We are a start-up that equips crews who carry heavy cylinders by hand over long shifts. We need a passive, unpowered lower-body exoskeleton that carries such a load in front of the waist, and pilot users must have the first units soon.

1. Volume is 20 a year. Expect changes between batches after user feedback.
2. Build cost is to stay under €9,000 a unit, with no more than €2,000 of special tooling in all.
3. The load is a cylinder 122 mm in diameter and 560 mm long, lying across the body. It usually weighs 22 kg; the rating is 40 kg. The wearer must be able to roll it off forward.
4. Standing and walking, also on one leg with the knee bent, the load must go to the floor and not into the wearer's back.
5. Free movement from the straight leg: hip 90° forward and 15° back, leg 20° outward, toes 25° out and 10° in, knee bend to 105°, ankle 30° each way.
6. One unit fits hips 320 to 360 mm across, and legs of 890 to 1,000 mm from hip joint to floor.
7. It is worn with the user's own work boots, up to 100 mm wide at the arch, with arches 12 to 20 mm high.
8. With feet straight ahead it passes a 750 mm doorway.
9. Mass without load is at most 16 kg.
10. It goes on and comes off without tools. A broken control must not let a loaded knee give way.
11. It is used on firm ground and stairs, in rain and dust, for 500,000 loaded steps a leg.
12. The maker is a small machinery shop that saws, turns, mills, bends, welds, prints and sews. Suppliers nearby offer laser cutting, casting, forging, moulding, composites, heat treatment and coating.

**Design reasoning**

**What one leg has to hold**

The rated load weighs 40 × 9.81 = 392 N. The waist frame (about 3.8 kg) and the lifted leg (about 5 kg) add 86 N, so one leg carries about 480 N. Three cases size the structure:

- **Deep bend on one leg.** At 120° the knee of the longest leg stands 395 mm off the line from hip to ankle: 480 × 0.395 = 190 N m.
- **Sideways in one-leg stance.** The hip centres are 448 mm apart, or 508 on the widest setting. There, load and frame give 429 N × 0.254 m and the lifted leg 49 N × 0.508 m: 134 N m in all, or 118 on the narrowest.
- **Forward tipping.** The load lies 225 mm ahead of the hips: 392 × 0.225 = 88 N m.

**Where the legs stand, and how they hold**

| Choice | Alternative | Why it loses |
|---|---|---|
| Legs outside the wearer's own | Struts behind the legs | They are in the way in a squat |
| Knee strut behind the thigh | Strut beside the thigh | Its 25 mm tube would widen each side |
| Lockable gas spring at the knee | Latch for the straight leg | It holds nothing on a bent knee |
| | Spring strong enough for 190 N m | The wearer fights it in every swing |
| Upright swivel on the frame | Swivel in the thigh | With the thigh raised, its axis no longer turns the toes |
| Front bow slides off two bars | Fixed hoop | The wearer must climb in from above |

**The knee lock**

The strut's lower pin is 60 mm from the knee axis. At 120° on the longest leg its lever arm is 40.5 mm, so the strut bears 190 / 0.0405 = 4.7 kN. The gas spring holds 7 kN, or 284 N m at that angle. It uses 98 of its 110 mm stroke and overruns in extension, so a bent leg can always straighten.

The foot works the lock. Each ankle slides 14 mm on its post. Loaded, it is pushed home and the strut is locked. Unloaded, a spring pushes it down, and after 10.6 mm the cable begins to lift the valve's pin, which opens the valve at about 12 mm. A broken cable therefore leaves the knee locked. A latching lever at each side of the waist opens the same valve for sitting, squatting and going downstairs.

The heel must rise while the foot stays down. The boot therefore hangs on a sprung link that lets the ankle ball rise 53 mm without lifting the post.

**Each axis: need against what is there**

| Axis | Range | Load | Held by |
|---|---|---|---|
| Swivel | 15° in, 30° out | free turning; 134 N m sideways | 16 mm pin, bent to 134 N m / 400 mm³ = 335 MPa; a dowel in a curved groove ends the travel |
| Abduction | 25° out, 3° in as set | 134 N m inward | M8 stop screw 22 mm from the axis: 6.1 kN |
| Hip | 100° forward, 20° back | spring, up to 7.3 N m | 18 × 1.6 mm spiral: 6 × 7,300 / (18 × 1.6²) = 950 MPa |
| Knee | 10° to 120° | 190 N m in bending; 70 N m sideways | strut, 284 N m; two bushes, 50 MPa |
| Ankle | 35° each way | light centring spring | rubber buffers |

The hip shaft runs in two PTFE-lined bushes 43 mm apart. The worse one bears 134 / 0.043 + 240 = 3.4 kN, which over 12 × 8 mm is 35 MPa; such bushes allow 250 at rest and 140 in motion.

**Tubes full of holes**

The length holes lie in the faces that sideways bending stresses most. The hip's sideways moment falls to nothing at the floor. Below the knee lever, 397 mm up, the shank still has 134 × 397 / 965 = 55 N m on a net 486 mm³: 113 MPa, and up to three times that at a hole's edge. That comes at every step, which rules out aluminium tube. Carbon tube would need bonded ends and a new lay-up at each change. I take 42CrMo4 box tube, 31.75 × 15.875 × 1.5 mm for the shank and 25.4 × 15.875 × 2.4 mm for the thigh.

The thigh's holes fare worse. The top length hole, 768 mm up, has 107 N m on a net 576 mm³: 185 MPa, and by the same factor up to 555 at its edge, over the steel's fatigue limit of about 400. The hole for the thigh plates' bolt is no better. This tube must get a stronger section, yet to be sized.

The thigh tube is cranked forward to clear the strut. It is welded to its hip hub and hardened with it, because the sideways moment crosses that seam: 134 N m / 986 mm³ = 136 MPa.

**Waist frame and load rest**

Four bent corner tubes make the hoop. Flat bars in its front and rear joints have spare holes that widen it by 30 or 60 mm. Two side bars, bolted in the rear tubes, reach 45 mm into the front ones, and two detent pins hold the bow. Each side bar carries 196 N × 171 mm = 34 N m.

The load lies loose in two shallow saddles. Rolling it over their 34° lips takes a push of 216 × tan 34° = 146 N at 22 kg, and 264 N at 40 kg. A stumble can throw it off, so a strap must hold it at each saddle, both freed by one pull. Their anchors, and a release that still opens when the load hangs in them, have to be worked out.

A back plate with a rib on edge leans the tipping on the wearer's back. The belt, shoulder pads and chest strap keep the frame on him.

**Making twenty a year**

One casting die or injection mould could use up the €2,000 for tooling, and a change would scrap it. So pieces are cut from stock, and the saddles are sintered from nylon powder.

| Pieces | Material | Process and what it asks |
|---|---|---|
| Corner tubes, cross bars | 6061-T6 | bent soft and then aged, or sawn; jig drilled; generous bends |
| Hip, thigh and foot plates, yoke ears, drum arm | 7075-T6 | laser; flat outlines |
| Carrier, knee stub and lever, ankle post and slider, boot link | 7075-T6 | milled from plate; few set-ups |
| Yoke block, side member, foot | 6061-T6 | milled |
| Thigh head and tube, shank tube | 42CrMo4 | milled, bent and welded; sawn |
| Pins, hip shaft | 42CrMo4 | turned, hardened, ground |
| Stirrup, heel band, belt bracket | 5052-H32 | laser, bent |
| Saddle | PA12 | powder sintered |
| Slide and sleeve liners | acetal | cut from sheet |
| Belt and straps | fabric, foam | cut flat, sewn or glued |

Gas springs, bushes, rod ends, shoulder screws, spiral springs, buckles, ratchet straps and hand releases are bought.

**Cables**

Each leg has two Bowden cables, 1.5 mm wire in 5 mm sheath. One runs down the shank to the ankle slider. The other runs up the strut to the hand lever, with its slack in a loop behind the hip.

**Assembly and service**

1. Weld, drill and harden the thighs; coat the pieces; press in the bushes.
2. Bolt up the rear hoop, back plate and hand releases, then the harness.
3. Build each leg from the hip down, and wind the hip spring by its arm.
4. Hang the legs; set lengths, stops and cables.
5. Slide on the bow, pin it, and proof-load the frame with nobody inside.

Buffers and slide liners come off with their bolts or screws; stop pads are glued. Most bushes press out.

**Check against the brief**

| Need | Verdict |
|---|---|
| 1 Volume, changes | Met: no moulds or casting dies |
| 2 Cost | Not costed, neither the unit nor the bending dies and drill jigs; both need quotes before release. Stock sections, laser profiles and bought gas springs serve it |
| 3 Load, roll-off | Rating to be tested under a proof load; by calculation the strut, hip bushes and leg tubes hold it, though the thigh tube not for its full life (need 11). Roll-off to be tested, as 264 N at 40 kg is a hard push. Hold in a stumble: missed, for want of the straps |
| 4 Load to the floor | Weight: to be tested; by calculation the locked leg holds it. Tipping: missed; the hip springs take only about 3 of 88 N m upright, and the wearer's trunk the rest. A hip lock would hold it only at a stand, as in each step the loaded hip opens and leaves the lock slack. Unpowered, walking takes a counterweight: even 500 mm behind the hips it is 85 / (9.81 × 0.5) = 17 kg, which alone breaks need 9, so the buyer must choose between the two before release |
| 5 Movement | Met: hip 100°/20°, out 25°, toes 30°/15°, knee bend 120°, ankle 35°. The knee stops at 10°, short of dead centre, but the wearer is held only at waist and boot. At that stop the longest leg measures √(938² + 47²) = 939 mm from hip to ankle, 1 mm less than straight, so his own knee can straighten |
| 6 Fit | Met: 310, 340 or 370 mm inside the belt; legs 875 to 1,010 mm in 15 mm steps |
| 7 Boots | Met: arches 10 to 22 mm. The stirrup is 106 mm wide, which leaves 100.5 between its screw heads, so each must be gauged after bending to at least 105.5; 104 would leave 98.5, or 1.5 too little |
| 8 Doorway | Met: 574 mm over the hip bolts, 634 on the widest frame; a centred load lies within that |
| 9 Mass | To be weighed with the boot triggers and load straps on: by estimate the frame and two legs add up to about 13.8 kg, above my 12 kg working figure. That leaves 2.2 kg for those parts and stronger thigh tubes, and no room for a counterweight |
| 10 On and off, safe knee | On and off: met, with two detent pins, buckles and ratchet straps, all worked by hand. Safe knee: met for a broken cable, missed for a jammed one, which can hold the valve open. The foot cable must push as well as pull, so that the loaded ankle frees the valve's pin; its core, which bends with the knee at every step, has yet to be chosen. For the hand cable, see the throttle below |
| 11 Ground, life | Life: missed by calculation at the thigh's holes, with up to 555 MPa at 40 kg on the widest frame, until that tube is stronger. Stairs and uneven ground: missed, until the throttle and the boot trigger described below are in. The rest is to be tested, in rain and dust too, above all the swivel pin and the shank's holes, which see about 340 MPa at each step |
| 12 Maker | Met for most work; grinding the pins, broaching the square holes and the thigh head's keyway, and coiling the trigger and float springs are on neither list, so suppliers must be found |

I accept these weak spots, save the first two, which must change:

- With the knees freed, the wearer lowers and raises the load himself; only at the bottom of a squat do the bump stops carry it. The hand lever must open only a throttled passage, on which a loaded knee sinks slowly, and lift the valve's pin less than the foot does, not twice as far as now, so that the foot still frees the swinging leg; the gas spring's maker has to size it.
- Where the foot finds ground more than about 12 mm lower than the boot's, the knee may stay free. A second trigger, at the boot's heel, must undo the foot's release, which is already open on landing, while the heel bears weight; under the whole sole it would keep the knee locked at toe-off. Its travel has to be worked out.
- At toe-off the boot must fold the knee with an estimated 53 N from its straight stop.
- The ankle slide has wiping liners but no gaiter, so mud is outside its use.
- On the widest frame the belt's ends overlap by only 16 mm.

Open points, none of them yet in the model that follows, and all holding up its release: load straps, throttle, push-pull cable, boot trigger, stronger thigh tube, and the buyer's choice between tipping and mass.

design.py (build123d, millimetres) builds the pieces and their assembly, and ends with product, the parts list, where each made piece names the folder of its shop programs. Its other words: bodies: what moves as one, the first standing still; joins: how the copies of a body hold; joints: a tree, each at 0 in the pose drawn; stops: copies that meet at the end of a range; loops: pins that close a linkage; couples: gears, screws, belts and cables; followers: pushed along until they touch; springs: their two ends; cables: drawn only; order: each copy with the way it comes from, and how far; show: about six seconds of the product at work; stands: false if it is held, hung or bolted down; carries: the load of its use; yearly: how many are made in a year; spec: the ratings, loads, sizes and flows of such a product; tools: tool points with their payload. Part 1 of 4:

FILE: design.py
"""Passive lower-body load-carrying exoskeleton: a waist frame with a load rest and harness, on two outboard legs."""

import math

from build123d import *


# ---------------------------------------------------------------- sizes
# Places on a leg are (forward, up) from the link's own pivot; a third figure is outward from the leg's middle plane.

# Stock
PLATE = 3.04  # hip, thigh and foot plates
CHEEK = 9.53
BLADE = 12.7  # knee lever and ankle post
TUBE_THIN = 15.875  # the short side of the waist, thigh and shank tubes
TUBE_WIDE = 31.75  # waist and shank tubes
TUBE_CORNER = 3
M4_CLEAR, M5_CLEAR, M6_CLEAR, M8_CLEAR = 4.5, 5.5, 6.6, 8.4
M6_FITTED = 6.1
LENGTH_HOLE, LENGTH_PITCH = 8.2, 15  # holes that set a leg's length or take a crush sleeve
CRUSH_SLEEVE = (8, 6.2, 15.85)  # outside, bore, length: 0.2 short of the coated tube
LEAD_IN, WASHER_EDGE, SPACER_EDGE = 0.5, 0.3, 0.2

# Links
HIP_RISE = 56  # flexion axis to abduction axis
THIGH = 460
SHANK = 435
ANKLE_AHEAD = 29
ANKLE_HEIGHT = 70

# Ranges, from the straight leg
SWIVEL_RANGE = (-15, 30)  # toe-in, toe-out
ABDUCTION_RANGE = (-3, 25)  # the inward stop as it is set; screwed right down, it allows 10
HIP_RANGE = (-20, 100)
KNEE_RANGE = (10, 120)  # the stop is short of dead centre: at toe-off the boot folds the knee from there with 53 N, and from 15 with 32
ANKLE_SWING = 35
BOOT_TILT, BOOT_TURN = 14, 35
FLOAT_SWING = 40  # the boot link lets the heel rise, and the ball with it by 53, while the foot stays down and the knee locked
TRIGGER_TRAVEL = 14  # the ankle drops so far when the foot leaves the floor

LEAN = 2
POSE = {
    "left": dict(swivel=18, abduction=1, hip=24, knee=15, ankle=9, boot=-9, roll=3),
    "right": dict(swivel=15, abduction=5, hip=13, knee=46, ankle=33, boot=33, roll=3),
}

# Waist frame; heights are above the hip flexion axes
FRAME_HALF_WIDTH, FRAME_HALF_DEPTH, FRAME_LEVEL = 186, 160, 122  # inside the tubes
FRAME_WALL = 3
FRONT_START, REAR_START = 57, -54  # from the hips toward each tube's own corner: the hoop parts ahead of the side members
FRONT_BEND, FRONT_END = 50, 42
REAR_BEND, REAR_END = 75, 10
SIDE_BOLTS = (26, 46)
FRONT_BOLT = 55
REAR_BOLTS = (24, 24 + 2 * SIDE_BOLTS[0])
BAR_HIGH, BAR_THICK, FRONT_BAR, REAR_BAR = 25.4, 9.525, 188, 230
WIDTH_SETTINGS = (0, 15, 30)  # added at each side: 310, 340 or 370 across the inside of the belt
SIDE_BAR_AHEAD, SIDE_BAR_BEHIND, SIDE_BAR_NOSE = 102, 86, (8, 3)  # from the hips; the lead-in's length and drop
SIDE_BAR_HIGH, SIDE_BAR_TIP = 25, 5  # the nose thins to its tip, so that the bow's tubes may stand 2.7 degrees askew
BOW_PIN_AHEAD, BOW_PIN_HOLE, SIDE_BAR_EYE = 72, 6.2, 8.5  # the bar's eye takes up the scatter of the bends
DETENT_PIN, DETENT_GRIP, DETENT_TIP, DETENT_BALL, DETENT_PROUD = 6, 16.5, 7, 2.5, 0.55
HAND_LEVER_BEHIND, HAND_LEVER_PITCH, HAND_LEVER_BASE = 71, 14, 9
HAND_LEVER_PIVOT, HAND_LEVER_OUTLET, HAND_LEVER_THROW = (-34, 14), (-46, 6.5), 60  # (up, outward) from its screws
MEMBER_LENGTH, MEMBER_HEIGHT, MEMBER_IN, MEMBER_OUT, MEMBER_END = 108, 42, 22, 18, 8
MEMBER_POCKET = (34, 32, 34, 23)  # length, height, and its middle along and up
MEMBER_FLOOR = 12
NUT_WELL = (28, 17)  # diameter and depth
HIP_HALF_SPAN = FRAME_HALF_WIDTH + TUBE_THIN + MEMBER_IN

# Load rest
LOAD_DIAMETER, LOAD_AHEAD = 122, 225
SADDLE_SPAN, SADDLE_BOLT_PITCH = 117, 20
SHELF_WIDTH, SHELF_LEG, SHELF_BEND, SHELF_LENGTH = 44, 32, 5, 78
SADDLE_LENGTH, SADDLE_WIDTH, SADDLE_BASE, SADDLE_SCREWS = 76, 40, 8, 27
LINER_THICK, LINER_ARC = 3, 68
INSERT_HOLE, INSERT_LENGTH = 6, 8  # M5 heat-set insert
SHELF_PATH = [SHELF_LEG, (90, SHELF_BEND), SHELF_LENGTH]
LINER_PATH = [(LINER_ARC, LOAD_DIAMETER / 2)]
SHELF_LEVEL = FRAME_LEVEL - TUBE_WIDE / 2 + SHELF_LEG + SHELF_BEND + PLATE
LOAD_LEVEL = SHELF_LEVEL + SADDLE_BASE + LINER_THICK + LOAD_DIAMETER / 2

# Back plate, belt and harness
BACK_THICK, BACK_STEM, BACK_FORK, BACK_TOP, BACK_PAD = 4.76, 56, 170, 280, 8  # above the frame's middle
BACK_TAIL = 38  # below the frame's middle
RIB_TOP, RIB_DEPTHS, RIB_SCREWS, RIB_TAP, RIB_COUNTERSINK = 194, (30, 18), (-27, 27, 70, 125, 182), 14.5, 11.3
BRACKET_THICK, BRACKET_JOG, BRACKET_BEND, BRACKET_TONGUE, BRACKET_HEAD = 2.66, 15, 3, 24, (68, 20)
BRACKET_FLOAT, BRACKET_ROOT = 14, 6
BRACKET_STANDOFF = 1.6  # washers under the side brackets keep the belt clear of the swivelling hips
WEBBING, BELT_SHELL, PADDING = 1.5, 2, 8
WIDE_STRAP, NARROW_STRAP, TAIL_GAP = 50, 25, 0.4
BELT_HEIGHT, BELT_LEVEL, BELT_FRONT = 105, 60, 125  # it lies on the crest of the pelvis, above the hip joints
BELT_FLAP, BELT_LAP = 60, 76  # its outer and inner end, past the middle: it lets out by 136, and the widest frame takes 120
BELT_PAD_GAP, BELT_TUCK = 77, 72  # from the middle
BELT_TAIL = (45, 20)  # where the pull tail folds back, in degrees round the front bend, and its straight end
BELT_KEEPER = (25, 20)  # degrees round the front bend, width
BELT_BENDS = (85, 75)  # front and rear
BELT_TAB = 135
STRAP_SPAN, SHOULDER_WIDTH, SHOULDER_TOP, SHOULDER_END = 118, 65, 565, 265
SHOULDER_BENDS = (110, 130)  # behind and in front
STRAP_BOLTS, STRAP_TAIL = 13, 15
KEEPER_LEVELS, CHEST_LEVEL, LADDER_LEVEL, RISER_SLANT = (420, 324), 372, 255, 14
CHEST_LOOPS = 79  # from the middle
BUCKLES = {  # side-release buckles by strap: width, height, length, socket, slot, bar, wall, mouth
    WIDE_STRAP: (57, 10, 78, 51, 4.6, 5, 1.8, 9),
    NARROW_STRAP: (31, 8, 49, 31, 3.5, 3.2, 1.4, 6),
}
LOOP_RADIUS = {WIDE_STRAP: 5, NARROW_STRAP: 3}
LADDER_BARS = 13  # from the ladder lock's middle to each end bar
BACK_FACE = FRAME_HALF_DEPTH - BACK_THICK
BELT_INSET = BRACKET_JOG + BRACKET_THICK + WEBBING
BELT_SIDE, BELT_REAR = FRAME_HALF_WIDTH - BRACKET_STANDOFF - BELT_INSET, BACK_FACE - BELT_INSET

# Pins and bushes
PIN, PIN_PLAY, PIN_HEAD, PIN_THREAD = 12, 0.02, (18, 3.5), (8, 14)
PIN_FLOAT = 0.4  # a pin is so much longer than its fork is wide: the nut seats on the pin and leaves the joint free
PIN_SOCKET = (6, 5, 7)  # a key holds the pin while its nut is turned: flats, depth, depth of the pilot hole
SWIVEL_PIN, SWIVEL_FIT, SWIVEL_PRESS, SWIVEL_HEAD, SWIVEL_THREAD = 16, 0.03, 0.025, (21, 3), (10, 16)
CENTRE_HOLE = 2.5  # at its mouth, 60 degrees
RELIEF = (2, 0.3)  # grinding relief under the head of the swivel pin and the hip shaft: length, depth
THREAD_RELIEF = {8: (2.5, 6.2), 10: (2.5, 7.8)}  # length and diameter, by thread
STRUT_PIN = 8
BUSH_WALL = 1
BEARING_FLOAT = 0.1  # at each bush's flange, so that no bolt or nut clamps it
PIN_WASHER, SWIVEL_WASHER = (17.462, 8.2, 3), (23.812, 10.2, 3)
KEY_WIDTH, KEY_LENGTH, KEY_SHAFT_DEPTH, KEY_HUB_DEPTH = 4, 20, 2.5, 1.8  # DIN 6885 A

# Hip
CARRIER_WIDE, CARRIER_LENGTH, CARRIER_TOP, CARRIER_BOTTOM = 35, 44, 11, -21
LEDGE_REACH, LEDGE_BOTTOM = 29, -3  # from the abduction axis
INWARD_STOP, INWARD_STOP_TOP = 22, 23  # the stop screw bears 6.1 kN in one-leg stance, and a turn gives 3 degrees
CARRIER_BOLTS = [(-12, 43), (12, 43)]
YOKE_TOP, YOKE_HALF, YOKE_LAND, YOKE_WELL = 42, 28, 9, (22, 21)  # the well takes the swivel pin's head: diameter, level
YOKE_BOLTS = [(-17.5, 33), (17.5, 33)]
YOKE_LENGTH = CARRIER_LENGTH + 2 * BUSH_WALL + 0.2
DOWEL, DOWEL_LENGTH, DOWEL_RADIUS, DOWEL_PROUD, DOWEL_GROOVE = 6, 20, 17, 5, (6.4, 5)
MEMBER_LEVEL = HIP_RISE + YOKE_TOP + BUSH_WALL
SWIVEL_SEAT = YOKE_TOP - YOKE_WELL[1]
SWIVEL_SHANK = SWIVEL_SEAT + MEMBER_HEIGHT - NUT_WELL[1] + 2 * BUSH_WALL + 0.2
ABDUCTION_SHANK = YOKE_LENGTH + 2 * PLATE + PIN_FLOAT
CHEEK_FACE = CARRIER_WIDE / 2 + CHEEK
HIP_FACE = CHEEK_FACE + PLATE
HIP_SHANK = 2 * (CHEEK_FACE + 0.3)  # the nut seats on the shaft
HIP_OPENING, CHEEK_WINDOW = 27, (22, 24)  # in the hip plates; the diameter and level of the cheek's lightening hole
HIP_LOBE = (64, 44)  # of the hip plates; its bolt takes attachments
HIP_BUFFER = (25, 13, 53)  # outside, bore, length
HIP_STOP_SLEEVE = (12.7, M8_CLEAR, 2 * CHEEK_FACE)
FRONT_STOP_ALONG, REAR_STOP_ALONG = 104, 32  # where the buffers meet the thigh
DRUM_OUTSIDE, DRUM_BORE, DRUM_FROM, DRUM_DEPTH, DRUM_LENGTH, DRUM_HUB = 68, 62, 30.6, 19, 24, (26, 7)
DRUM_SCREW_RADIUS, DRUM_SLOT, DRUM_BUSH_DEPTH, DRUM_EDGE = 19, 5, 9, 1.5
ARBOR, ARBOR_LENGTH, ARBOR_SLOT, ARBOR_JOURNAL = 16, 21, (2, 3.5), 7
SPIRAL_STRIP, SPIRAL_TURNS = (18, 1.6), 4  # 0.8 N m at toe-off, 1.7 upright, 7.3 N m and 950 MPa at full flexion
ARM_GRIP = (50, 8, 24)  # forward, up, radius

# Thigh
THIGH_WIDE, THIGH_WALL, THIGH_AHEAD, THIGH_CRANK, THIGH_BEND, THIGH_TUBE_END = 25.4, 2.4, 40, 32, 50, 305
THIGH_HUB, THIGH_TUBE_FROM, TANG_END, THIGH_BOLT = 11, 16, 21, 50  # along the crank, from the hip axis
TANG = (TUBE_THIN - 2 * THIGH_WALL - 0.3, THIGH_WIDE - 2 * THIGH_WALL - 0.4)
TANG_CORNER = 1  # clears the tube's round corners
THIGH_PLATE_HUB, THIGH_PLATE_EYE = 16, 12
BEARING_SPACER = (15.875, 12.1, CARRIER_WIDE / 2 - BUSH_WALL - BEARING_FLOAT - THIGH_WIDE / 2)
SLEEVE_WIDE, SLEEVE_DEEP, SLEEVE_WALL, SLEEVE_TOP, SLEEVE_END = 38.1, 22.225, 3, 200, 62  # below the hip, above the knee
SLEEVE_BOLTS = (212, 384)  # below the hip
SLEEVE_LENGTH = THIGH - SLEEVE_TOP - SLEEVE_END
THIGH_SETTINGS = [k * LENGTH_PITCH for k in range(-1, 4)]  # added to the thigh and to the strut alike
THIGH_HOLES = [SLEEVE_BOLTS[0] + more for more in THIGH_SETTINGS]
SLEEVE_LINER = (3.2, 15)

# Knee
STUB_TOP, STUB_SHOULDER = 130, SLEEVE_END - 0.5  # its tang, in the sleeve
STUB_HEEL, STUB_FOOT = 22, 17  # the corner of the web between its cheeks
KNEE_HUB, KNEE_BOSS, KNEE_HUB_WIDTH = 15, 11, THIGH_WIDE - 2 * BUSH_WALL - 0.2
KNEE_STOP, KNEE_NOSE, STOP_PAD = 33, 2, (14, 22, 5)  # only the springs press the pad
# With 480 N on one leg the strut bears 1.5 kN at 46 degrees of knee, 2.0 at 70, 2.5 at 90, 3.5 at 110 and 4.5 at 120.
CRANK_RADIUS, CRANK_DROOP = 60, 70  # the strut's lever behind the knee: an arm of 29 on the straight leg, and of 41 on the folded one
PIVOT_SHANK = SLEEVE_WIDE + PIN_FLOAT  # knee and ankle pins
KNEE_PIN_BOLT = (6, 12)  # its head is lower than a nut, so that the shank tube passes it at every length setting
KNEE_PIN_HOLE = 15  # depth of its tapped hole

# Strut; its sizes run down from the upper pin or up from the lower one
STRUT_TOP = (-22, -72)
STRUT_TUBE, STRUT_WALL, STRUT_TUBE_END, STRUT_EYE = 25.4, 1.5, 195, 95
STRUT_HOLES = [STRUT_EYE + more for more in THIGH_SETTINGS]
GAS_TUBE, GAS_ROD, GAS_NECK, GAS_TUBE_LENGTH, GAS_ROD_LENGTH, GAS_STROKE = 22, 10, 14, 170, 136, 110  # lockable gas spring 10/22
GAS_BUFFER = (20, GAS_ROD, 10.4)  # the tube meets it at full flexion; a loaded squat, 2.2 kN, squeezes it by 3
CLAMP_WIDE, CLAMP_NECK, CLAMP_FLOOR, CLAMP_END, CLAMP_FRONT, CLAMP_REAR, CLAMP_SLIT = 30, 18, 26, 60, 15, 22, 2
CLAMP_SLIT_FLOOR = 1 - STRUT_TUBE / 2
CLAMP_BOLTS = [(-17, -36), (-17, -52)]
CLAMP_LUG = THIGH_WIDE - 2 * BUSH_WALL - 0.2
FORK_WIDE, FORK_GAP, FORK_THROAT, FORK_WINDOW, FORK_TOP = 24.8, 15, 23, (32, 47), 53
VALVE_PIN, VALVE_TIP, VALVE_TRAVEL = (4, 24), 41.6, 2.5  # the valve opens at 0.5; the foot cable lifts it 1.0, the hand cable 2.0
RELEASE_PIVOT, RELEASE_ARM = (-7, 38), 23  # the lever meets the valve's pin after 10.6 of the trigger's travel
UNLOCK_PIVOT, RELEASE_ASIDE, RELEASE_WIDE = (7, 38), 3, 5.6  # the hand cable has its own lever, beside the foot cable's
HAND_PULL, HAND_CABLE_LOOP = 8, (-165, -35)  # the hand cable has its slack behind the hip

# Shank
SHANK_AHEAD, SHANK_WALL, SHANK_TOP, SHANK_END = 15, 1.5, 30, 346
SHANK_HOLES = [48 + k * LENGTH_PITCH for k in range(20)]  # below the knee
LEVER_BOLTS, POST_BOLTS, CLIP_BOLT = SHANK_HOLES[0:5:2], SHANK_HOLES[-3::2], SHANK_HOLES[11]
POST_SLEEVE, POST_SEAT = (7.938, CRUSH_SLEEVE[1], CRUSH_SLEEVE[2] + BLADE), 7.96  # dowels the ankle post to the tube
SHANK_SPACER = (15.875, CRUSH_SLEEVE[1], 20)
SHANK_FACE = BLADE / 2 + SHANK_SPACER[2]  # the tube's inner face

# Ankle and foot
SLIDER_WIDE, SLIDER_HALF, SLIDER_TOP, SLIDER_WALL = 29.5, 15, 85, 9
SLIDER_GAP, SLIDER_FORK = 15, (12.9, 13)  # the post's channel; the width and top of the room for the return spring
SLIDE_LINER, POST_TIP = 1, 17
POST_SCREW = (10, 97)  # takes attachments
GUIDE_SCREWS = [(-4.5, 40), (-4.5, 67)]  # the slider covers their slots over all its travel
GUIDE_SLOT = 8.1
TRIGGER_AHEAD, TRIGGER_NOSE, TRIGGER_LUG = 26, (54, 64), (91, 102)
TRIGGER_SPRING = (12, 1.2)  # outside, wire
TRIGGER_COILS, TRIGGER_FREE = 12, 56  # 21 N with the foot lifted, 41 N in stance
BOOT_ROD_AT, BOOT_EYE, BOOT_ARM_WIDE = (-70, 34), 12, 18
ANKLE_BUFFER = (22, 9.8, 30)
FOOT_WIDE, SOLE_THICK = 31.75, 5
ANKLE_STOP_SLEEVE = (9.525, M6_CLEAR, FOOT_WIDE)
ANKLE_STOP_RADIUS = 34
HEEL_BEHIND, HEEL_RADIUS, SOLE_FLAT, TOE_KICK, TOE_BEND, TOE_LENGTH, TOE_THICK, FOOT_TOP = 8, 24, 73, 20, 30, 15, 12, -37
FOOT_BOLTS = [(-12, -50), (18, -50)]
SOLE_SCREWS = (10, 62)  # along the flat
SOLE_PATH = [(80, HEEL_RADIUS), SOLE_FLAT, (TOE_KICK, TOE_BEND), TOE_LENGTH - 3]
ANKLE_COIL, ANKLE_WIRE, ANKLE_COIL_WIDTH, ANKLE_LEGS, SPRING_HOLE = 17, 2, 8.8, (20, 44), 2.5

# Boot binding; its sizes are from the ball of the rod end, which lies on the ankle axis: boot and foot stand on one floor at any lean
BOOT_MIDDLE, STIRRUP_WIDE, STIRRUP_STRIP, STIRRUP_THICK, STIRRUP_BEND, STIRRUP_EAR = 113, 106, 34, 4.76, 7.5, 13  # 100.5 between the screw heads
BOOT_ARCH = 16  # of a heeled work boot; the rod end's thread takes 10 to 22
STIRRUP_DROP = ANKLE_HEIGHT - BOOT_ARCH + STIRRUP_THICK  # it lies against the arch
HEEL_BAND, HEEL_STRAIGHT, BAND_BOLTS = 22, 35, 8.5
HEEL_TAPER, HEEL_CUP = (10, 25), 46  # the band narrows to the boot's heel, and so passes the float bracket as it rises
INSTEP_DROP, INSTEP_SLANT, INSTEP_REACH, INSTEP_BEND, INSTEP_STRAP = 33, 52, 64, 32, (22, 3)
BALL, BALL_WIDTH, BALL_BORE, ROD_END_STUD = 15.88, 12, 8, (17, 42)  # rod end M8
BALL_SPACER = (11.112, 8.1, 3)  # narrow, so that the rod end tilts 18 degrees
BOOT_ROD, BOOT_SQUARE, BOOT_SQUARE_PRESS, BOOT_TENON = 14.287, 11, 0.02, BLADE - 0.3  # 480 N at the ball twists it with 34 N m: 260 MPa
LINK_BEAM, LINK_NOSE = (27, 43), (6, 14, 70)  # its underside and top; the rear face, front and top of the spring's seat

# Float of the boot link; its places are from the boot rod
FLOAT_JOURNAL, FLOAT_FIT, FLOAT_HUB, FLOAT_TAIL = 10, 0.03, 11, 25
FLOAT_PLATE, FLOAT_EAR, FLOAT_EAR_REACH = 6, 7, 26
FLOAT_LEDGE = (36, 26, STOP_PAD[0] + 0.2)  # reach, drop, width
GUIDE_HEAD, GUIDE_COLLAR, GUIDE_BODY, GUIDE_STEM = 14, (9, 12), (13.5, 64), (8, 99)  # from its pivot: (from, to), or (diameter, end)
GUIDE_WIRE = (2, 94)  # a wire in this hole holds the spring short until the guide is on its pivot
FLOAT_SPRING, FLOAT_COILS, FLOAT_FREE = (20, 2.8), 14, 91  # outside, wire; 160 to 315 N, which is 55 to 100 N at the ball

# Standard fasteners, by thread
BUTTON_HEADS = {4: (7.6, 2.2, 2.5), 5: (9.5, 2.75, 3), 6: (10.5, 3.3, 4), 8: (14, 4.4, 5)}  # ISO 7380: diameter, height, key
CAP_HEADS = {5: (8.5, 5, 4), 6: (10, 6, 5)}  # ISO 4762
SUNK_HEADS = {4: (8.96, 2.48, 2.5), 5: (11.2, 3.1, 3)}  # ISO 10642
HEX_HEADS = {6: (10, 4), 8: (13, 5.3)}  # ISO 4017: flats, height
LOCKNUTS = {4: (7, 3.2, 5), 5: (8, 4.7, 6.2), 6: (10, 5.2, 7), 8: (13, 6.8, 9.2), 10: (16, 8.4, 11.4)}  # ISO 7040
THIN_NUTS = {6: (10, 3), 8: (13, 4)}  # ISO 4035
WASHERS = {5: (10, 5.3, 1), 6: (12, 6.4, 1.6), 8: (16, 8.4, 1.6)}  # ISO 7089
LARGE_WASHER = (18, 6.4, 1.6)  # ISO 7093 M6

UP = (Align.CENTER, Align.CENTER, Align.MIN)
DOWN = (Align.CENTER, Align.CENTER, Align.MAX)


# ---------------------------------------------------------------- sizes that are worked out
def turned(point, angle):
    """A point in a plane, turned about the origin."""
    c, s = math.cos(math.radians(angle)), math.sin(math.radians(angle))
    return (point[0] * c - point[1] * s, point[0] * s + point[1] * c)


def heading(a, b):
    """The direction of the tangent from circle a to circle b, each (x, y, radius), that leaves both on its left."""
    return math.degrees(math.atan2(b[1] - a[1], b[0] - a[0]) - math.asin((b[2] - a[2]) / math.dist(a[:2], b[:2])))


def shifted(point, by, angle=0):
    step = turned(by, angle)
    return (point[0] + step[0], point[1] + step[1])


def stations(path, thick, base=0):
    """Place and direction of a bent strip's underside at each end of each stretch; stretch number base starts at the origin, along X."""
    found = [((0, 0), 0)]
    for stretch in path:
        at, way = found[-1]
        if isinstance(stretch, tuple):
            angle, radius = stretch
            reach = radius + thick if angle > 0 else -radius
            found.append((shifted(shifted(at, (0, reach), way), (0, -reach), way + angle), way + angle))
        else:
            found.append((shifted(at, (stretch, 0), way), way))
    (x, y), zero = found[base]
    return [(turned((at[0] - x, at[1] - y), -zero), way - zero) for at, way in found]


def strap_loop(radius, tail=15, way=1):
    """The end of a strap: round a buckle's bar and back onto itself. A short tail is bar-tacked, a long one is pulled to tighten."""
    slope, ease = 30, 3
    cos, sin = math.cos(math.radians(slope)), math.sin(math.radians(slope))
    fall = radius * (1 + cos) - (ease + WEBBING) * (1 - cos) - TAIL_GAP
    return [(way * (180 + slope), radius), fall / sin, (-way * slope, ease), tail]


def belt_path(inset, gap):
    """Once round the waist, for a layer whose inner face lies inset from the shell's outside."""
    front, rear = BELT_BENDS
    half = [BELT_SIDE - front - gap, (90, front - inset), BELT_FRONT + BELT_REAR - front - rear, (90, rear - inset)]
    return [*half, 2 * (BELT_SIDE - rear), *half[::-1]]


def lapped(path):
    """The belt's last end steps inward and slides behind its first."""
    slope, ease = 20, 6
    rise = BELT_SHELL + TAIL_GAP - (2 * ease + BELT_SHELL) * (1 - math.cos(math.radians(slope)))
    step = [(slope, ease), rise / math.sin(math.radians(slope)), (-slope, ease)]
    return [*path[:-1], path[-1] - BELT_FLAP - BELT_TUCK, *step, BELT_TUCK + BELT_LAP - stations(step, BELT_SHELL)[-1][0][0]]


def shoulder_path(inset, start):
    """From the back plate over the shoulder and down the chest."""
    rear, front = SHOULDER_BENDS
    return [SHOULDER_TOP - rear - start, (90, rear - inset), BACK_FACE + BELT_FRONT - rear - front,
            (90, front - inset), SHOULDER_TOP - front - SHOULDER_END]


FRONT_STOP = turned((THIGH_AHEAD + (TUBE_THIN + HIP_BUFFER[0]) / 2, -FRONT_STOP_ALONG), HIP_RANGE[1])
THIGH_PLATE_BACK = heading((0, 0, THIGH_PLATE_HUB), (*STRUT_TOP, THIGH_PLATE_EYE))
REAR_STOP = turned((REAR_STOP_ALONG, -THIGH_PLATE_HUB - HIP_BUFFER[0] / 2), THIGH_PLATE_BACK + HIP_RANGE[0])
DRUM_ARM, DRUM_ARM_ANGLE = math.hypot(*FRONT_STOP), heading((0, 0, 0), (*FRONT_STOP, 0))
ARM_SPACER = (15.875, M8_CLEAR, DRUM_FROM + DRUM_LENGTH - HIP_FACE - WASHERS[8][2])
CRANK_ANGLE = THIGH_CRANK - 90
THIGH_CORNER = (THIGH_AHEAD, -THIGH_AHEAD / math.tan(math.radians(THIGH_CRANK)))
THIGH_BOLT_AT = turned((THIGH_BOLT, 0), CRANK_ANGLE)
STRUT_FOOT = turned((-CRANK_RADIUS, 0), CRANK_DROOP)
ANKLE_STOP = turned((ANKLE_STOP_RADIUS, 0), math.degrees(math.acos((SLIDER_HALF + ANKLE_BUFFER[0] / 2) / ANKLE_STOP_RADIUS)) - ANKLE_SWING)
ANKLE_STOPS = [(-ANKLE_STOP[0], ANKLE_STOP[1]), ANKLE_STOP]
POST_HOLES = [(SHANK_AHEAD - ANKLE_AHEAD, SHANK - down) for down in POST_BOLTS]
BALL_INBOARD = BOOT_MIDDLE - STIRRUP_WIDE / 2 - STIRRUP_THICK - WASHERS[8][2] - BALL_SPACER[2] - BALL_WIDTH / 2
JOURNAL_LENGTH = BLADE + 2 * (BUSH_WALL + BEARING_FLOAT)
BOOT_ROD_LENGTH = BALL_INBOARD - (BLADE + JOURNAL_LENGTH) / 2 - FLOAT_PLATE
LEDGE_TOP = LINK_BEAM[0] - STOP_PAD[2] - BOOT_ROD_AT[1]
FLOAT_PIVOT = turned((FLOAT_EAR_REACH, 0), 90 + FLOAT_SWING / 2)  # so the guide stays square to the spring's seat
GUIDE_AT = shifted(BOOT_ROD_AT, FLOAT_PIVOT)
FLOAT_FITTED = LINK_NOSE[0] - GUIDE_AT[0] - GUIDE_COLLAR[1]
RELEASE_RATIO = math.degrees(1 / RELEASE_ARM)
RELEASE_THROW, UNLOCK_THROW = TRIGGER_TRAVEL * RELEASE_RATIO, HAND_PULL * RELEASE_RATIO
INSTEP_HALF = STIRRUP_WIDE / 2 + STIRRUP_THICK + BRACKET_THICK
KNEE_STOP_AT = turned((KNEE_STOP, KNEE_NOSE), KNEE_RANGE[0])
BUCKLE_BARS = {strap: (size[2] - size[5]) / 2 for strap, size in BUCKLES.items()}
STRAP_ROOT = FRAME_LEVEL + BACK_TOP - STRAP_TAIL
RISER_LENGTH = (LADDER_LEVEL - BELT_LEVEL - WIDE_STRAP / 2 - 5) / math.cos(math.radians(RISER_SLANT)) - LADDER_BARS
JOG_SLANT = (BRACKET_JOG - (2 * BRACKET_BEND + BRACKET_THICK) * (1 - math.sqrt(0.5))) / math.sqrt(0.5)
STIRRUP_LEG = STIRRUP_DROP + STIRRUP_EAR - STIRRUP_BEND - STIRRUP_THICK

# Bent strips: a straight is its length, a bend is (angle, inner radius)
BRACKET_PATH = [BRACKET_HEAD[1] + 7, (45, BRACKET_BEND), JOG_SLANT, (-45, BRACKET_BEND), 43]
BELT_SHELL_PATH = lapped(belt_path(BELT_SHELL, -BELT_FLAP))
BELT_PAD_PATH = belt_path(BELT_SHELL + PADDING, BELT_PAD_GAP)
BELT_ROUND, BELT_LOOP = belt_path(0, BUCKLE_BARS[WIDE_STRAP]), strap_loop(LOOP_RADIUS[WIDE_STRAP], way=-1)
TAIL_BEND = BELT_BENDS[0] + WEBBING + TAIL_GAP
BELT_PULL = [*BELT_LOOP[:-1], BELT_ROUND[0] + stations(BELT_LOOP, WEBBING)[-2][0][0],  # its tail is 193 long, and folded back
             (-BELT_TAIL[0], TAIL_BEND), (180, WEBBING), (BELT_TAIL[0], TAIL_BEND + 3 * WEBBING), BELT_TAIL[1]]
KEEPER_FOOT = [14, (90, WEBBING), 2 * (WEBBING + TAIL_GAP), (-90, WEBBING)]
BELT_KEEPER_PATH = [*KEEPER_FOOT, WIDE_STRAP, *KEEPER_FOOT[::-1]]
BELT_WEBBING_PATH = [*BELT_PULL[::-1], *BELT_ROUND, *BELT_LOOP]
SHOULDER_WEBBING_PATH = shoulder_path(WEBBING, STRAP_ROOT)
SHOULDER_PAD_PATH = shoulder_path(WEBBING + PADDING, STRAP_ROOT + 2 * STRAP_TAIL)
NARROW_LOOP, NARROW_PULL = strap_loop(LOOP_RADIUS[NARROW_STRAP]), strap_loop(LOOP_RADIUS[NARROW_STRAP], 60)
CHEST_STRAP_PATH = [STRAP_SPAN + WIDE_STRAP / 2 - BUCKLE_BARS[NARROW_STRAP], *NARROW_LOOP]
CHEST_PULL_PATH = [CHEST_STRAP_PATH[0], *NARROW_PULL]
BUCKLE_TAB_PATH = [40, *NARROW_LOOP]
RISER_PATH = [RISER_LENGTH, *NARROW_PULL]
STIRRUP_PATH = [STIRRUP_LEG, (90, STIRRUP_BEND), STIRRUP_WIDE - 2 * STIRRUP_BEND, (90, STIRRUP_BEND), STIRRUP_LEG - INSTEP_DROP]
HEEL_BENDS = [HEEL_TAPER, (180 - 2 * HEEL_TAPER[0], HEEL_CUP), HEEL_TAPER]
HEEL_SLANT = (INSTEP_HALF - stations(HEEL_BENDS, BRACKET_THICK)[-1][0][1] / 2) / math.sin(math.radians(HEEL_TAPER[0]))
HEEL_BAND_PATH = [HEEL_STRAIGHT, HEEL_TAPER, HEEL_SLANT, HEEL_BENDS[1], HEEL_SLANT, HEEL_TAPER, HEEL_STRAIGHT]


# ---------------------------------------------------------------- sketches that several pieces use
def wrapped(*circles):
    """The outline of a band laid anticlockwise round circles (x, y, radius); a negative radius is a hollow, 0 a sharp corner."""
    ways = [heading(a, b) for a, b in zip(circles, circles[1:] + circles[:1])]
    edges = []
    for k, circle in enumerate(circles):
        following, radius = circles[(k + 1) % len(circles)], circle[2]
        sweep_angle = (ways[k] - ways[k - 1]) % 360 - (360 if radius < 0 else 0)
        rim = [shifted(circle, (0, -radius), ways[k - 1] + sweep_angle * share) for share in (0, 0.5, 1)]
        if radius:
            edges.append(Edge.make_three_point_arc(*rim))
        edges.append(Edge.make_line(rim[2], shifted(following, (0, -following[2]), ways[k])))
    return Face(Wire(edges))


def cornered(*corners):
    """An anticlockwise polygon whose corners (x, y, radius) are rounded."""
    circles = []
    for k, (x, y, radius) in enumerate(corners):
        before = heading((*corners[k - 1][:2], 0), (x, y, 0))
        turn = (heading((x, y, 0), (*corners[(k + 1) % len(corners)][:2], 0)) - before + 180) % 360 - 180
        signed = math.copysign(radius, turn)
        circles.append((*shifted((x, y), (-signed * math.tan(math.radians(turn / 2)), signed), before), signed))
    return wrapped(*circles)


def strip_side(path, thick, base=0):
    """The edge of a bent strip."""
    ends = stations(path, thick, base)
    edges = [Edge.make_line(at, shifted(at, (0, thick), way)) for at, way in (ends[0], ends[-1])]
    for stretch, (a, way), (b, next_way) in zip(path, ends, ends[1:]):
        for lift in (0, thick):
            start, end = shifted(a, (0, lift), way), shifted(b, (0, lift), next_way)
            edges.append(Edge.make_tangent_arc(start, turned((1, 0), way), end) if isinstance(stretch, tuple) else Edge.make_line(start, end))
    return Face(Wire(edges))


def strip(path, thick, width, base=0):
    """A strip bent in the XZ plane; a positive bend folds up."""
    with BuildPart() as bent:
        with BuildSketch(Plane.XZ):
            add(strip_side(path, thick, base))
        extrude(amount=width / 2, both=True)
    return bent.part


def tube_section(wide, high, wall):
    with BuildSketch() as section:
        RectangleRounded(wide, high, TUBE_CORNER)
        if wall < TUBE_CORNER:
            RectangleRounded(wide - 2 * wall, high - 2 * wall, TUBE_CORNER - wall, mode=Mode.SUBTRACT)
        else:
            Rectangle(wide - 2 * wall, high - 2 * wall, mode=Mode.SUBTRACT)
    return section.sketch


def spun(profile):
    """A round piece about Z from its half section (radius, z)."""
    with BuildPart() as round_piece:
        with BuildSketch(Plane.XZ):
            Polygon(*profile, align=None)
        revolve(axis=Axis.Z)
    return round_piece.part


def ring(outside, bore, length, edge=0):
    """A sleeve that stands on z = 0."""
    with BuildPart() as sleeve:
        Cylinder(outside / 2, length, align=UP)
        if edge:
            chamfer(sleeve.edges().filter_by(GeomType.CIRCLE), edge)
        Hole(bore / 2)
    return sleeve.part


def seat(diameter, length, edge=LEAD_IN):
    """The room of a reamed hole along Z, about its middle, with a lead-in at each mouth."""
    r, z = diameter / 2, length / 2
    return spun([(0, -z), (r + edge, -z), (r, edge - z), (r, z - edge), (r + edge, z), (0, z)])


def bush_seat(shaft, length):
    """Its lead-ins clear the bends under the bushes' flanges."""
    return seat(shaft + 2 * BUSH_WALL, length, BUSH_WALL)


# ---------------------------------------------------------------- waist frame
def corner_legs(start, end):
    """The two legs of a corner tube's centre line: along the side, then across."""
    return FRAME_HALF_DEPTH + TUBE_THIN / 2 - start, FRAME_HALF_WIDTH + TUBE_THIN / 2 - end


def corner_tube(start, bend, end, side_holes, cross_holes):
    """A corner of the waist hoop; holes: (distance from the frame's middle, diameter)."""
    side, across = corner_legs(start, end)
    with BuildPart() as tube:
        with BuildLine() as path:
            FilletPolyline((0, 0), (side, 0), (side, across), radius=bend)
        with BuildSketch(Plane.YZ):
            add(tube_section(TUBE_THIN, TUBE_WIDE, FRAME_WALL))
        sweep(path=path.line)
        for at, diameter in side_holes:
            with Locations(Location((at - start, 0, 0), (90, 0, 0))):
                Hole(diameter / 2)
        for at, diameter in cross_holes:
            with Locations(Location((side, across + end - at, 0), (0, 90, 0))):
                Hole(diameter / 2)
    return tube.part


SADDLE_BOLTS = [SADDLE_SPAN + k * SADDLE_BOLT_PITCH / 2 for k in (-1, 1)]
MEMBER_BOLTS = [end * along for end in (-1, 1) for along in SIDE_BOLTS]
HAND_LEVER_SCREWS = [HAND_LEVER_BEHIND + k * HAND_LEVER_PITCH / 2 for k in (-1, 1)]
SIDE_HOLES = [*[(at, M6_CLEAR) for at in MEMBER_BOLTS], *[(at, M5_CLEAR) for at in HAND_LEVER_SCREWS]]
SIDE_BAR_HOLES = [*SIDE_HOLES, (-BOW_PIN_AHEAD, SIDE_BAR_EYE)]
FRONT_TUBE = (FRONT_START, FRONT_BEND, FRONT_END, [(BOW_PIN_AHEAD, BOW_PIN_HOLE)], [(FRONT_BOLT, M6_CLEAR), *[(at, LENGTH_HOLE) for at in SADDLE_BOLTS]])
REAR_TUBE = (REAR_START, REAR_BEND, REAR_END, SIDE_HOLES, [(at, M6_CLEAR) for at in REAR_BOLTS])
FRONT_BAR_HOLES = [side * (FRONT_BOLT + more) for side in (-1, 1) for more in WIDTH_SETTINGS]
REAR_BAR_HOLES = [side * (at + more) for side in (-1, 1) for at in REAR_BOLTS for more in WIDTH_SETTINGS]


def make_front_corner_tube():
    return corner_tube(*FRONT_TUBE)


def make_rear_corner_tube():
    return corner_tube(*REAR_TUBE)


def cross_bar(length, holes):
    """Slides in two corner tubes; its spare holes widen the frame."""
    with BuildPart() as bar:
        Box(length, BAR_HIGH, BAR_THICK)
        with Locations(*[(x, 0) for x in holes]):
            Hole(M6_CLEAR / 2)
    return bar.part


def make_front_bar():
    return cross_bar(FRONT_BAR, FRONT_BAR_HOLES)


def make_rear_bar():
    return cross_bar(REAR_BAR, REAR_BAR_HOLES)


def side_bar_outline():
    half, (long, drop) = SIDE_BAR_HIGH / 2, SIDE_BAR_NOSE
    return cornered((SIDE_BAR_BEHIND, -half, 3), (SIDE_BAR_BEHIND, half, 3), (long - SIDE_BAR_AHEAD, half, 10), (-SIDE_BAR_AHEAD, half - drop, 3),
                    (-SIDE_BAR_AHEAD, drop - half, 3), (long - SIDE_BAR_AHEAD, -half, 10))


def side_bar_flank(side):
    """One side of the nose, from its root to its tip, as (x, z)."""
    return (REAR_START, side * CHEEK / 2), (-SIDE_BAR_AHEAD, side * SIDE_BAR_TIP / 2)


def make_side_bar():
    """Bolted in a rear tube; the front bow slides onto its nose, which carries the load's moment of 34 N m. X is rearward."""
    with BuildPart() as bar:
        extrude(side_bar_outline(), CHEEK / 2, both=True)
        with BuildSketch(Plane.XZ):
            Polygon((-SIDE_BAR_AHEAD, CHEEK / 2), *side_bar_flank(1)[::-1], align=None)
            mirror(about=Plane.XZ)
        extrude(amount=SIDE_BAR_HIGH, both=True, mode=Mode.SUBTRACT)
        for at, diameter in SIDE_BAR_HOLES:
            with Locations((at, 0)):
                Hole(diameter / 2)
    return bar.part


def side_member_plan():
    half = MEMBER_LENGTH / 2
    return cornered((-half, -MEMBER_IN, 1), (half, -MEMBER_IN, 1), (half, MEMBER_END, 3),
                    (12, MEMBER_OUT, 20), (-12, MEMBER_OUT, 20), (-half, MEMBER_END, 3))


def swivel_grooves():
    """One groove for the left leg's dowel and one for the right's."""
    play = math.degrees((DOWEL_GROOVE[0] - DOWEL) / 2 / DOWEL_RADIUS)
    with BuildSketch() as grooves:
        with BuildLine(mode=Mode.PRIVATE):
            track = CenterArc((0, 0), DOWEL_RADIUS, SWIVEL_RANGE[0] + play, SWIVEL_RANGE[1] - SWIVEL_RANGE[0] - 2 * play)
        SlotArc(track, DOWEL_GROOVE[0])
        mirror(about=Plane.YZ)
    return grooves.sketch


def member_pockets():
    length, height, along, up = MEMBER_POCKET
    with BuildSketch() as pockets:
        with Locations((-along, up), (along, up)):
            RectangleRounded(length, height, 5)
    return pockets.sketch


def make_side_member():
    """Bolted to a rear tube and its side bar; it bears the leg's swivel. Y is outward."""
    with BuildPart() as member:
        extrude(side_member_plan(), MEMBER_HEIGHT)
        bore = MEMBER_HEIGHT - NUT_WELL[1]
        with Locations((0, 0, bore)):
            Cylinder(NUT_WELL[0] / 2, NUT_WELL[1], align=UP, mode=Mode.SUBTRACT)
        with Locations((0, 0, bore / 2)):
            add(bush_seat(SWIVEL_PIN, bore), mode=Mode.SUBTRACT)
        extrude(swivel_grooves(), DOWEL_GROOVE[1], dir=(0, 0, 1), mode=Mode.SUBTRACT)
        with BuildSketch(Plane.XZ.offset(MEMBER_IN - MEMBER_FLOOR)):
            add(member_pockets())
        extrude(amount=-MEMBER_IN - MEMBER_OUT, mode=Mode.SUBTRACT)
        with BuildSketch(Plane.XZ.offset(MEMBER_IN)):  # tapped M6
            with Locations(*[(along, FRAME_LEVEL - MEMBER_LEVEL) for along in MEMBER_BOLTS]):
                Circle(3)
        extrude(amount=-MEMBER_FLOOR, mode=Mode.SUBTRACT)
    return member.part


def make_saddle_bracket():
    middle = LOAD_AHEAD - FRAME_HALF_DEPTH - TUBE_THIN
    with BuildPart() as bracket:
        add(strip(SHELF_PATH, PLATE, SHELF_WIDTH))
        fillet(bracket.edges().filter_by(Axis.X).group_by(Axis.Z)[-1] + bracket.edges().filter_by(Axis.Z).group_by(Axis.X)[0], 4)
        with Locations((TUBE_WIDE / 2, 0)), GridLocations(0, SADDLE_BOLT_PITCH, 1, 2):
            Hole(M6_CLEAR / 2)
        with Locations(*[Location((0, 0, middle + k * SADDLE_SCREWS), (0, 90, 0)) for k in (-1, 1)]):
            Hole(M5_CLEAR / 2)
        with Locations(Location((0, 0, middle), (0, 90, 0))):
            Hole(10)
    return bracket.part


def make_saddle():
    """A shallow cradle, from which the load can be rolled off forward."""
    hollow = LOAD_DIAMETER / 2 + LINER_THICK
    with BuildPart() as saddle:
        with BuildSketch():
            RectangleRounded(SADDLE_LENGTH, SADDLE_WIDTH, 2)
        extrude(amount=SADDLE_BASE + hollow * (1 - math.cos(math.radians(LINER_ARC / 2))))
        with Locations(Location((0, 0, SADDLE_BASE + hollow), (90, 0, 0))):
            Hole(hollow)
        with GridLocations(2 * SADDLE_SCREWS, 0, 2, 1):
            Cylinder(INSERT_HOLE / 2, INSERT_LENGTH + 2, align=UP, mode=Mode.SUBTRACT)
    return saddle.part


def make_saddle_liner():
    return strip(LINER_PATH, LINER_THICK, SADDLE_WIDTH)


def back_outline(*half):
    return cornered(*half, *[(-x, y, radius) for x, y, radius in half[::-1] if x])


def make_back_plate():
    """A Y from the rear tubes to the shoulder straps; it leans the load's tipping on the wearer's back."""
    foot, edge, stem = REAR_BAR / 2, TUBE_WIDE / 2, BACK_STEM / 2
    inner, outer = STRAP_SPAN - WIDE_STRAP / 2, STRAP_SPAN + WIDE_STRAP / 2
    with BuildPart() as plate:
        extrude(back_outline((stem - 8, -BACK_TAIL, 10), (2 * stem, -edge, 25), (foot, -edge, 6), (foot, edge, 6), (stem, edge + 14, 25),
                             (stem, BACK_FORK, 40), (outer, BACK_TOP - 12, 15), (outer, BACK_TOP + 20, 8),
                             (inner + 20, BACK_TOP + 20, 15), (inner, BACK_TOP + 8, 15), (0, BACK_FORK + 28, 25)), BACK_THICK)
        with Locations(*[(x, 0) for x in REAR_BAR_HOLES]):
            Hole(M6_CLEAR / 2)
        with Locations((-STRAP_SPAN, BACK_TOP), (STRAP_SPAN, BACK_TOP)), GridLocations(2 * STRAP_BOLTS, 0, 2, 1):
            Hole(M5_CLEAR / 2)
        with Locations(*[(0, up, BACK_THICK) for up in RIB_SCREWS]):
            CounterSinkHole(M5_CLEAR / 2, RIB_COUNTERSINK / 2, counter_sink_angle=90)
    return plate.part


def make_back_rib():
    """Stands on edge behind the back plate's stem and bridges the rear bar. X is up, Y rearward."""
    (root, tip), half, notch = RIB_DEPTHS, BAR_HIGH / 2 + 2, (TUBE_THIN + BAR_THICK) / 2 + 0.5
    with BuildPart() as rib:
        extrude(cornered((-BACK_TAIL, 0, 1), (-half, 0, 1), (-half, notch, 2), (half, notch, 2), (half, 0, 1), (RIB_TOP, 0, 1),
                         (RIB_TOP, tip, 6), (BACK_TAIL, root, 50), (-BACK_TAIL, root, 12)), CHEEK / 2, both=True)
        with Locations(*[Location((up, 0, 0), (90, 0, 0)) for up in RIB_SCREWS]):  # tapped M5
            Hole(2.5, RIB_TAP)
    return rib.part


def make_back_pad():
    stem = BACK_STEM / 2 + 6
    with BuildPart() as pad:
        extrude(back_outline((stem, 50, 15), (stem, BACK_FORK - 4, 40), (STRAP_SPAN - 6, BACK_TOP - 48, 12),
                             (STRAP_SPAN - 44, BACK_TOP - 4, 12), (0, BACK_FORK + 38, 20)), BACK_PAD)
    return pad.part


def make_belt_bracket():
    """Hangs the belt from the frame; the slot sets its height."""
    wide, high = BRACKET_HEAD
    with BuildPart() as bracket:
        add(strip(BRACKET_PATH, BRACKET_THICK, BRACKET_TONGUE))
        fillet(bracket.edges().filter_by(Axis.Z).group_by(Axis.X)[-1], 8)
        with BuildSketch():
            with Locations((high / 2, 0)):
                RectangleRounded(high, wide, 5)
        extrude(amount=BRACKET_THICK)
        fillet(bracket.edges().filter_by(Axis.Z).sort_by_distance((high, 0))[:2], BRACKET_ROOT)
        with Locations((high / 2, 0)), GridLocations(0, 2 * SIDE_BOLTS[0], 1, 2):
            Hole(M6_CLEAR / 2)
        with BuildSketch(Plane.XY.offset(BRACKET_JOG)):
            with Locations((high / 2 + FRAME_LEVEL - BELT_LEVEL, 0)):
                SlotCenterToCenter(BRACKET_FLOAT, M5_CLEAR)
        extrude(amount=2 * BRACKET_THICK, both=True, mode=Mode.SUBTRACT)
    return bracket.part


# ---------------------------------------------------------------- belt and harness
def belt_layer(path, thick, height, gap, inset, holes, base=0):
    """A layer of the belt, punched for the four brackets. It starts gap from the middle, inset from the shell's front."""
    with BuildPart() as layer:
        add(strip(path, thick, height, base))
        with BuildSketch(Plane((-gap, 0, BELT_FRONT - inset), (0, 0, -1), (1, 0, 0))):
            add(holes)
        extrude(amount=FRAME_HALF_WIDTH, both=True, mode=Mode.SUBTRACT)
        with BuildSketch(Plane.XY.offset(BELT_FRONT)):
            with Locations((-gap, 0)), PolarLocations(sum(REAR_BOLTS) / 2, 2):
                add(holes)
        extrude(amount=FRAME_HALF_DEPTH, mode=Mode.SUBTRACT)
    return layer.part


def belt_holes():
    """One for each width of the frame."""
    with BuildSketch() as holes:
        with Locations(*[(more, 0) for more in WIDTH_SETTINGS]):
            Circle(M5_CLEAR / 2)
    return holes.sketch


def make_belt_shell():
    return belt_layer(BELT_SHELL_PATH, BELT_SHELL, BELT_HEIGHT, -BELT_FLAP, 0, belt_holes())

def make_belt_pad():
    return belt_layer(BELT_PAD_PATH, PADDING, BELT_HEIGHT, BELT_PAD_GAP, BELT_SHELL, wrapped((0, 0, 7), (WIDTH_SETTINGS[-1], 0, 7)))


def make_belt_webbing():
    return belt_layer(BELT_WEBBING_PATH, WEBBING, WIDE_STRAP, BUCKLE_BARS[WIDE_STRAP], -WEBBING, belt_holes(), len(BELT_PULL))


def make_belt_keeper():
    """Bridges the webbing and its folded tail."""
    return strip(BELT_KEEPER_PATH, WEBBING, BELT_KEEPER[1])


def make_belt_tab():
    """Covers the belt's closure and hangs below it as a pull."""
    with BuildPart() as tab:
        with BuildSketch():
            RectangleRounded(NARROW_STRAP, BELT_TAB, 4)
        extrude(amount=WEBBING)
    return tab.part


def make_shoulder_webbing():
    with BuildPart() as webbing:
        add(strip(SHOULDER_WEBBING_PATH, WEBBING, WIDE_STRAP))
        with Locations((STRAP_TAIL, 0)), GridLocations(0, 2 * STRAP_BOLTS, 1, 2):
            Cylinder(M5_CLEAR / 2, 4 * WEBBING, mode=Mode.SUBTRACT)
    return webbing.part


def make_shoulder_pad():
    return strip(SHOULDER_PAD_PATH, PADDING, SHOULDER_WIDTH)


def make_strap_keeper():
    with BuildPart() as keeper:
        with BuildSketch():
            RectangleRounded(WIDE_STRAP, NARROW_STRAP, 1)
        extrude(amount=WEBBING)
    return keeper.part


def make_chest_strap():
    return strip(CHEST_STRAP_PATH, WEBBING, NARROW_STRAP)


def make_chest_pull_strap():
    return strip(CHEST_PULL_PATH, WEBBING, NARROW_STRAP)


def make_buckle_tab():
    return strip(BUCKLE_TAB_PATH, WEBBING, NARROW_STRAP)


def make_riser_strap():
    return strip(RISER_PATH, WEBBING, NARROW_STRAP)


# ---------------------------------------------------------------- pins and sleeves
def pin_profile(diameter, shank, thread):
    """Half section of a pin from its threaded tip, at z = shank + thread length, to the start of its journal."""
    (m, length), r = thread, diameter / 2
    groove, root = THREAD_RELIEF[m]
    tip = shank + length
    return [(0, tip - CENTRE_HOLE * math.sqrt(0.75)), (CENTRE_HOLE / 2, tip), (m / 2 - 1, tip), (m / 2, tip - 1), (m / 2, shank + groove),
            (root / 2, shank + groove), (root / 2, shank), (r - LEAD_IN, shank), (r, shank - LEAD_IN)]


def head_profile(diameter, head):
    """The rest of it: a grinding relief and the head, below z = 0."""
    r, (across, high) = diameter / 2, head
    return [(r, RELIEF[0]), (r - RELIEF[1], RELIEF[0]), (r - RELIEF[1], 0), (across / 2, 0),
            (across / 2, 1 - high), (across / 2 - 1, -high), (0, -high)]


def socket_pin(tip):
    """tip: the half section of its far end. Its journal is ground right up to the head, so that it bears on the whole thickness of a thin plate."""
    (across, high), (flats, deep, pilot) = PIN_HEAD, PIN_SOCKET
    head = [((PIN - PIN_PLAY) / 2, 0), (across / 2, 0), (across / 2, 1 - high), (across / 2 - 1, -high), (0, -high)]
    with BuildPart() as pin:
        add(spun(tip + head))
        add(key_socket(flats, deep - high, deep), mode=Mode.SUBTRACT)
        with Locations((0, 0, -high)):
            Hole(flats / 2 - 0.05, pilot)
    return pin.part


def make_pivot_pin():
    return socket_pin(pin_profile(PIN - PIN_PLAY, PIVOT_SHANK, PIN_THREAD))


def make_knee_pin():
    """Ends at the fork's outer cheek, and is tapped for the bolt that keeps it."""
    r, bore, floor = (PIN - PIN_PLAY) / 2, KNEE_PIN_BOLT[0] / 2, PIVOT_SHANK - KNEE_PIN_HOLE
    return socket_pin([(0, floor), (bore, floor), (bore, PIVOT_SHANK), (r - LEAD_IN, PIVOT_SHANK), (r, PIVOT_SHANK - LEAD_IN)])


def make_abduction_pin():
    return socket_pin(pin_profile(PIN - PIN_PLAY, ABDUCTION_SHANK, PIN_THREAD))


def make_swivel_pin():
    """Pressed into the yoke block; its journal runs in the side member's bushes."""
    journal, press = SWIVEL_PIN - SWIVEL_FIT, SWIVEL_PIN + SWIVEL_PRESS
    step = [(journal / 2, SWIVEL_SEAT), (press / 2, SWIVEL_SEAT - 1)]
    return spun(pin_profile(journal, SWIVEL_SHANK, SWIVEL_THREAD) + step + head_profile(press, SWIVEL_HEAD))


def make_hip_shaft():
    """Keyed to the thigh; its head is the arbor of the spiral spring."""
    r, end = (STRUT_PIN - 2 * PIN_PLAY) / 2, -ARBOR_LENGTH - ARBOR_JOURNAL
    journal = [(r, -ARBOR_LENGTH), (r, end + LEAD_IN), (r - LEAD_IN, end), (0, end)]
    with BuildPart() as shaft:
        add(spun(pin_profile(PIN - PIN_PLAY, HIP_SHANK, PIN_THREAD) + head_profile(PIN - PIN_PLAY, (ARBOR, ARBOR_LENGTH))[:-1] + journal))
        with BuildSketch(Plane.YZ.offset(PIN / 2 - KEY_SHAFT_DEPTH)):
            add(keyseat())
        extrude(amount=KEY_WIDTH, mode=Mode.SUBTRACT)
        with BuildSketch(Plane.YZ.offset(ARBOR / 2 - ARBOR_SLOT[1])):
            add(arbor_slot())
        extrude(amount=ARBOR, mode=Mode.SUBTRACT)
    return shaft.part


def keyseat():
    return wrapped(*[(0, HIP_SHANK / 2 + side * (KEY_LENGTH - KEY_WIDTH) / 2, KEY_WIDTH / 2) for side in (-1, 1)])


def arbor_slot():
    return wrapped((0, -ARBOR_LENGTH - 1, ARBOR_SLOT[0] / 2), (0, -2.5, ARBOR_SLOT[0] / 2))


def make_bearing_spacer():
    return ring(*BEARING_SPACER, SPACER_EDGE)


def make_pin_washer():
    return ring(*PIN_WASHER, WASHER_EDGE)


def make_swivel_washer():
    return ring(*SWIVEL_WASHER, WASHER_EDGE)


def make_arm_spacer():
    return ring(*ARM_SPACER, LEAD_IN)


def shank_spacer_profile():
    """From the spigot in the knee lever, below z = 0, to the one in the shank tube."""
    r, spigot, length = SHANK_SPACER[0] / 2, CRUSH_SLEEVE[0] / 2, SHANK_SPACER[2]
    low, high = 0.3 - BLADE, length + CRUSH_SLEEVE[2]
    return [(spigot - SPACER_EDGE, low), (spigot, low + SPACER_EDGE), (spigot, 0), (r - LEAD_IN, 0), (r, LEAD_IN),
            (r, length - LEAD_IN), (r - LEAD_IN, length), (spigot, length), (spigot, high - SPACER_EDGE), (spigot - SPACER_EDGE, high)]


def make_shank_spacer():
    """Its spigots carry the knee's moment in shear, and the long one keeps the tube from being crushed."""
    profile, bore = shank_spacer_profile(), SHANK_SPACER[1] / 2
    return spun([(bore, profile[0][1]), *profile, (bore, profile[-1][1])])


def make_hip_stop_sleeve():
    return ring(*HIP_STOP_SLEEVE, LEAD_IN)


def make_ankle_stop_sleeve():
    return ring(*ANKLE_STOP_SLEEVE, WASHER_EDGE)


def make_crush_sleeve():
    return ring(*CRUSH_SLEEVE, SPACER_EDGE)


def make_post_sleeve():
    return ring(*POST_SLEEVE, SPACER_EDGE)


def make_ball_spacer():
    return ring(*BALL_SPACER, SPACER_EDGE)


def make_hip_buffer():
    return ring(*HIP_BUFFER)


def make_ankle_buffer():
    return ring(*ANKLE_BUFFER)


# ---------------------------------------------------------------- hip
def yoke_profile():
    """Seen along the abduction axis, X outward. The stop screw lands on the inner slope, the carrier's top on the outer one."""
    def landing(x, level, angle):
        return x, (level + x * math.sin(math.radians(angle))) / math.cos(math.radians(angle))

    inner, outer = zip((INWARD_STOP_TOP, CARRIER_TOP), ABDUCTION_RANGE)
    return cornered((*landing(-YOKE_HALF, *inner), 1), (*landing(-YOKE_LAND, *inner), 8.5), (*landing(5, *outer), 2), (*landing(YOKE_HALF, *outer), 2),
                    (YOKE_HALF, YOKE_TOP, 6), (-YOKE_HALF, YOKE_TOP, 6))


def make_yoke_block():
    """Of 6061, which does not stress-corrode round the pressed pin and dowel; in one-leg stance the pin bears on it with 155 MPa."""
    with BuildPart() as block:
        extrude(yoke_profile(), YOKE_LENGTH / 2, both=True)
        with Locations(*YOKE_BOLTS):
            Hole(M6_FITTED / 2)
        with Locations(Location((0, YOKE_WELL[1], 0), (90, 0, 0))):
            Cylinder(YOKE_WELL[0] / 2, YOKE_TOP, align=UP, mode=Mode.SUBTRACT)
        with Locations(Location((0, YOKE_TOP - SWIVEL_SEAT / 2, 0), (90, 0, 0))):
            add(seat(SWIVEL_PIN, SWIVEL_SEAT), mode=Mode.SUBTRACT)
        with Locations(*[Location((0, 0, k * DOWEL_RADIUS), (90, 0, 0)) for k in (-1, 1)]):  # the dowel goes in the front one
            Hole((DOWEL - PIN_PLAY) / 2)
    return block.part


def make_yoke_ear():
    with BuildPart() as ear:
        extrude(wrapped((0, 0, 13), (*YOKE_BOLTS[1], 8), (*YOKE_BOLTS[0], 8)), PLATE / 2, both=True)
        Hole(PIN / 2)
        with Locations(*YOKE_BOLTS):
            Hole(M6_FITTED / 2)
    return ear.part


def carrier_outline():
    return cornered((-LEDGE_REACH, CARRIER_BOTTOM, 0), (CARRIER_WIDE / 2, CARRIER_BOTTOM, 0), (CARRIER_WIDE / 2, CARRIER_TOP, 0), (-LEDGE_REACH, CARRIER_TOP, 0))
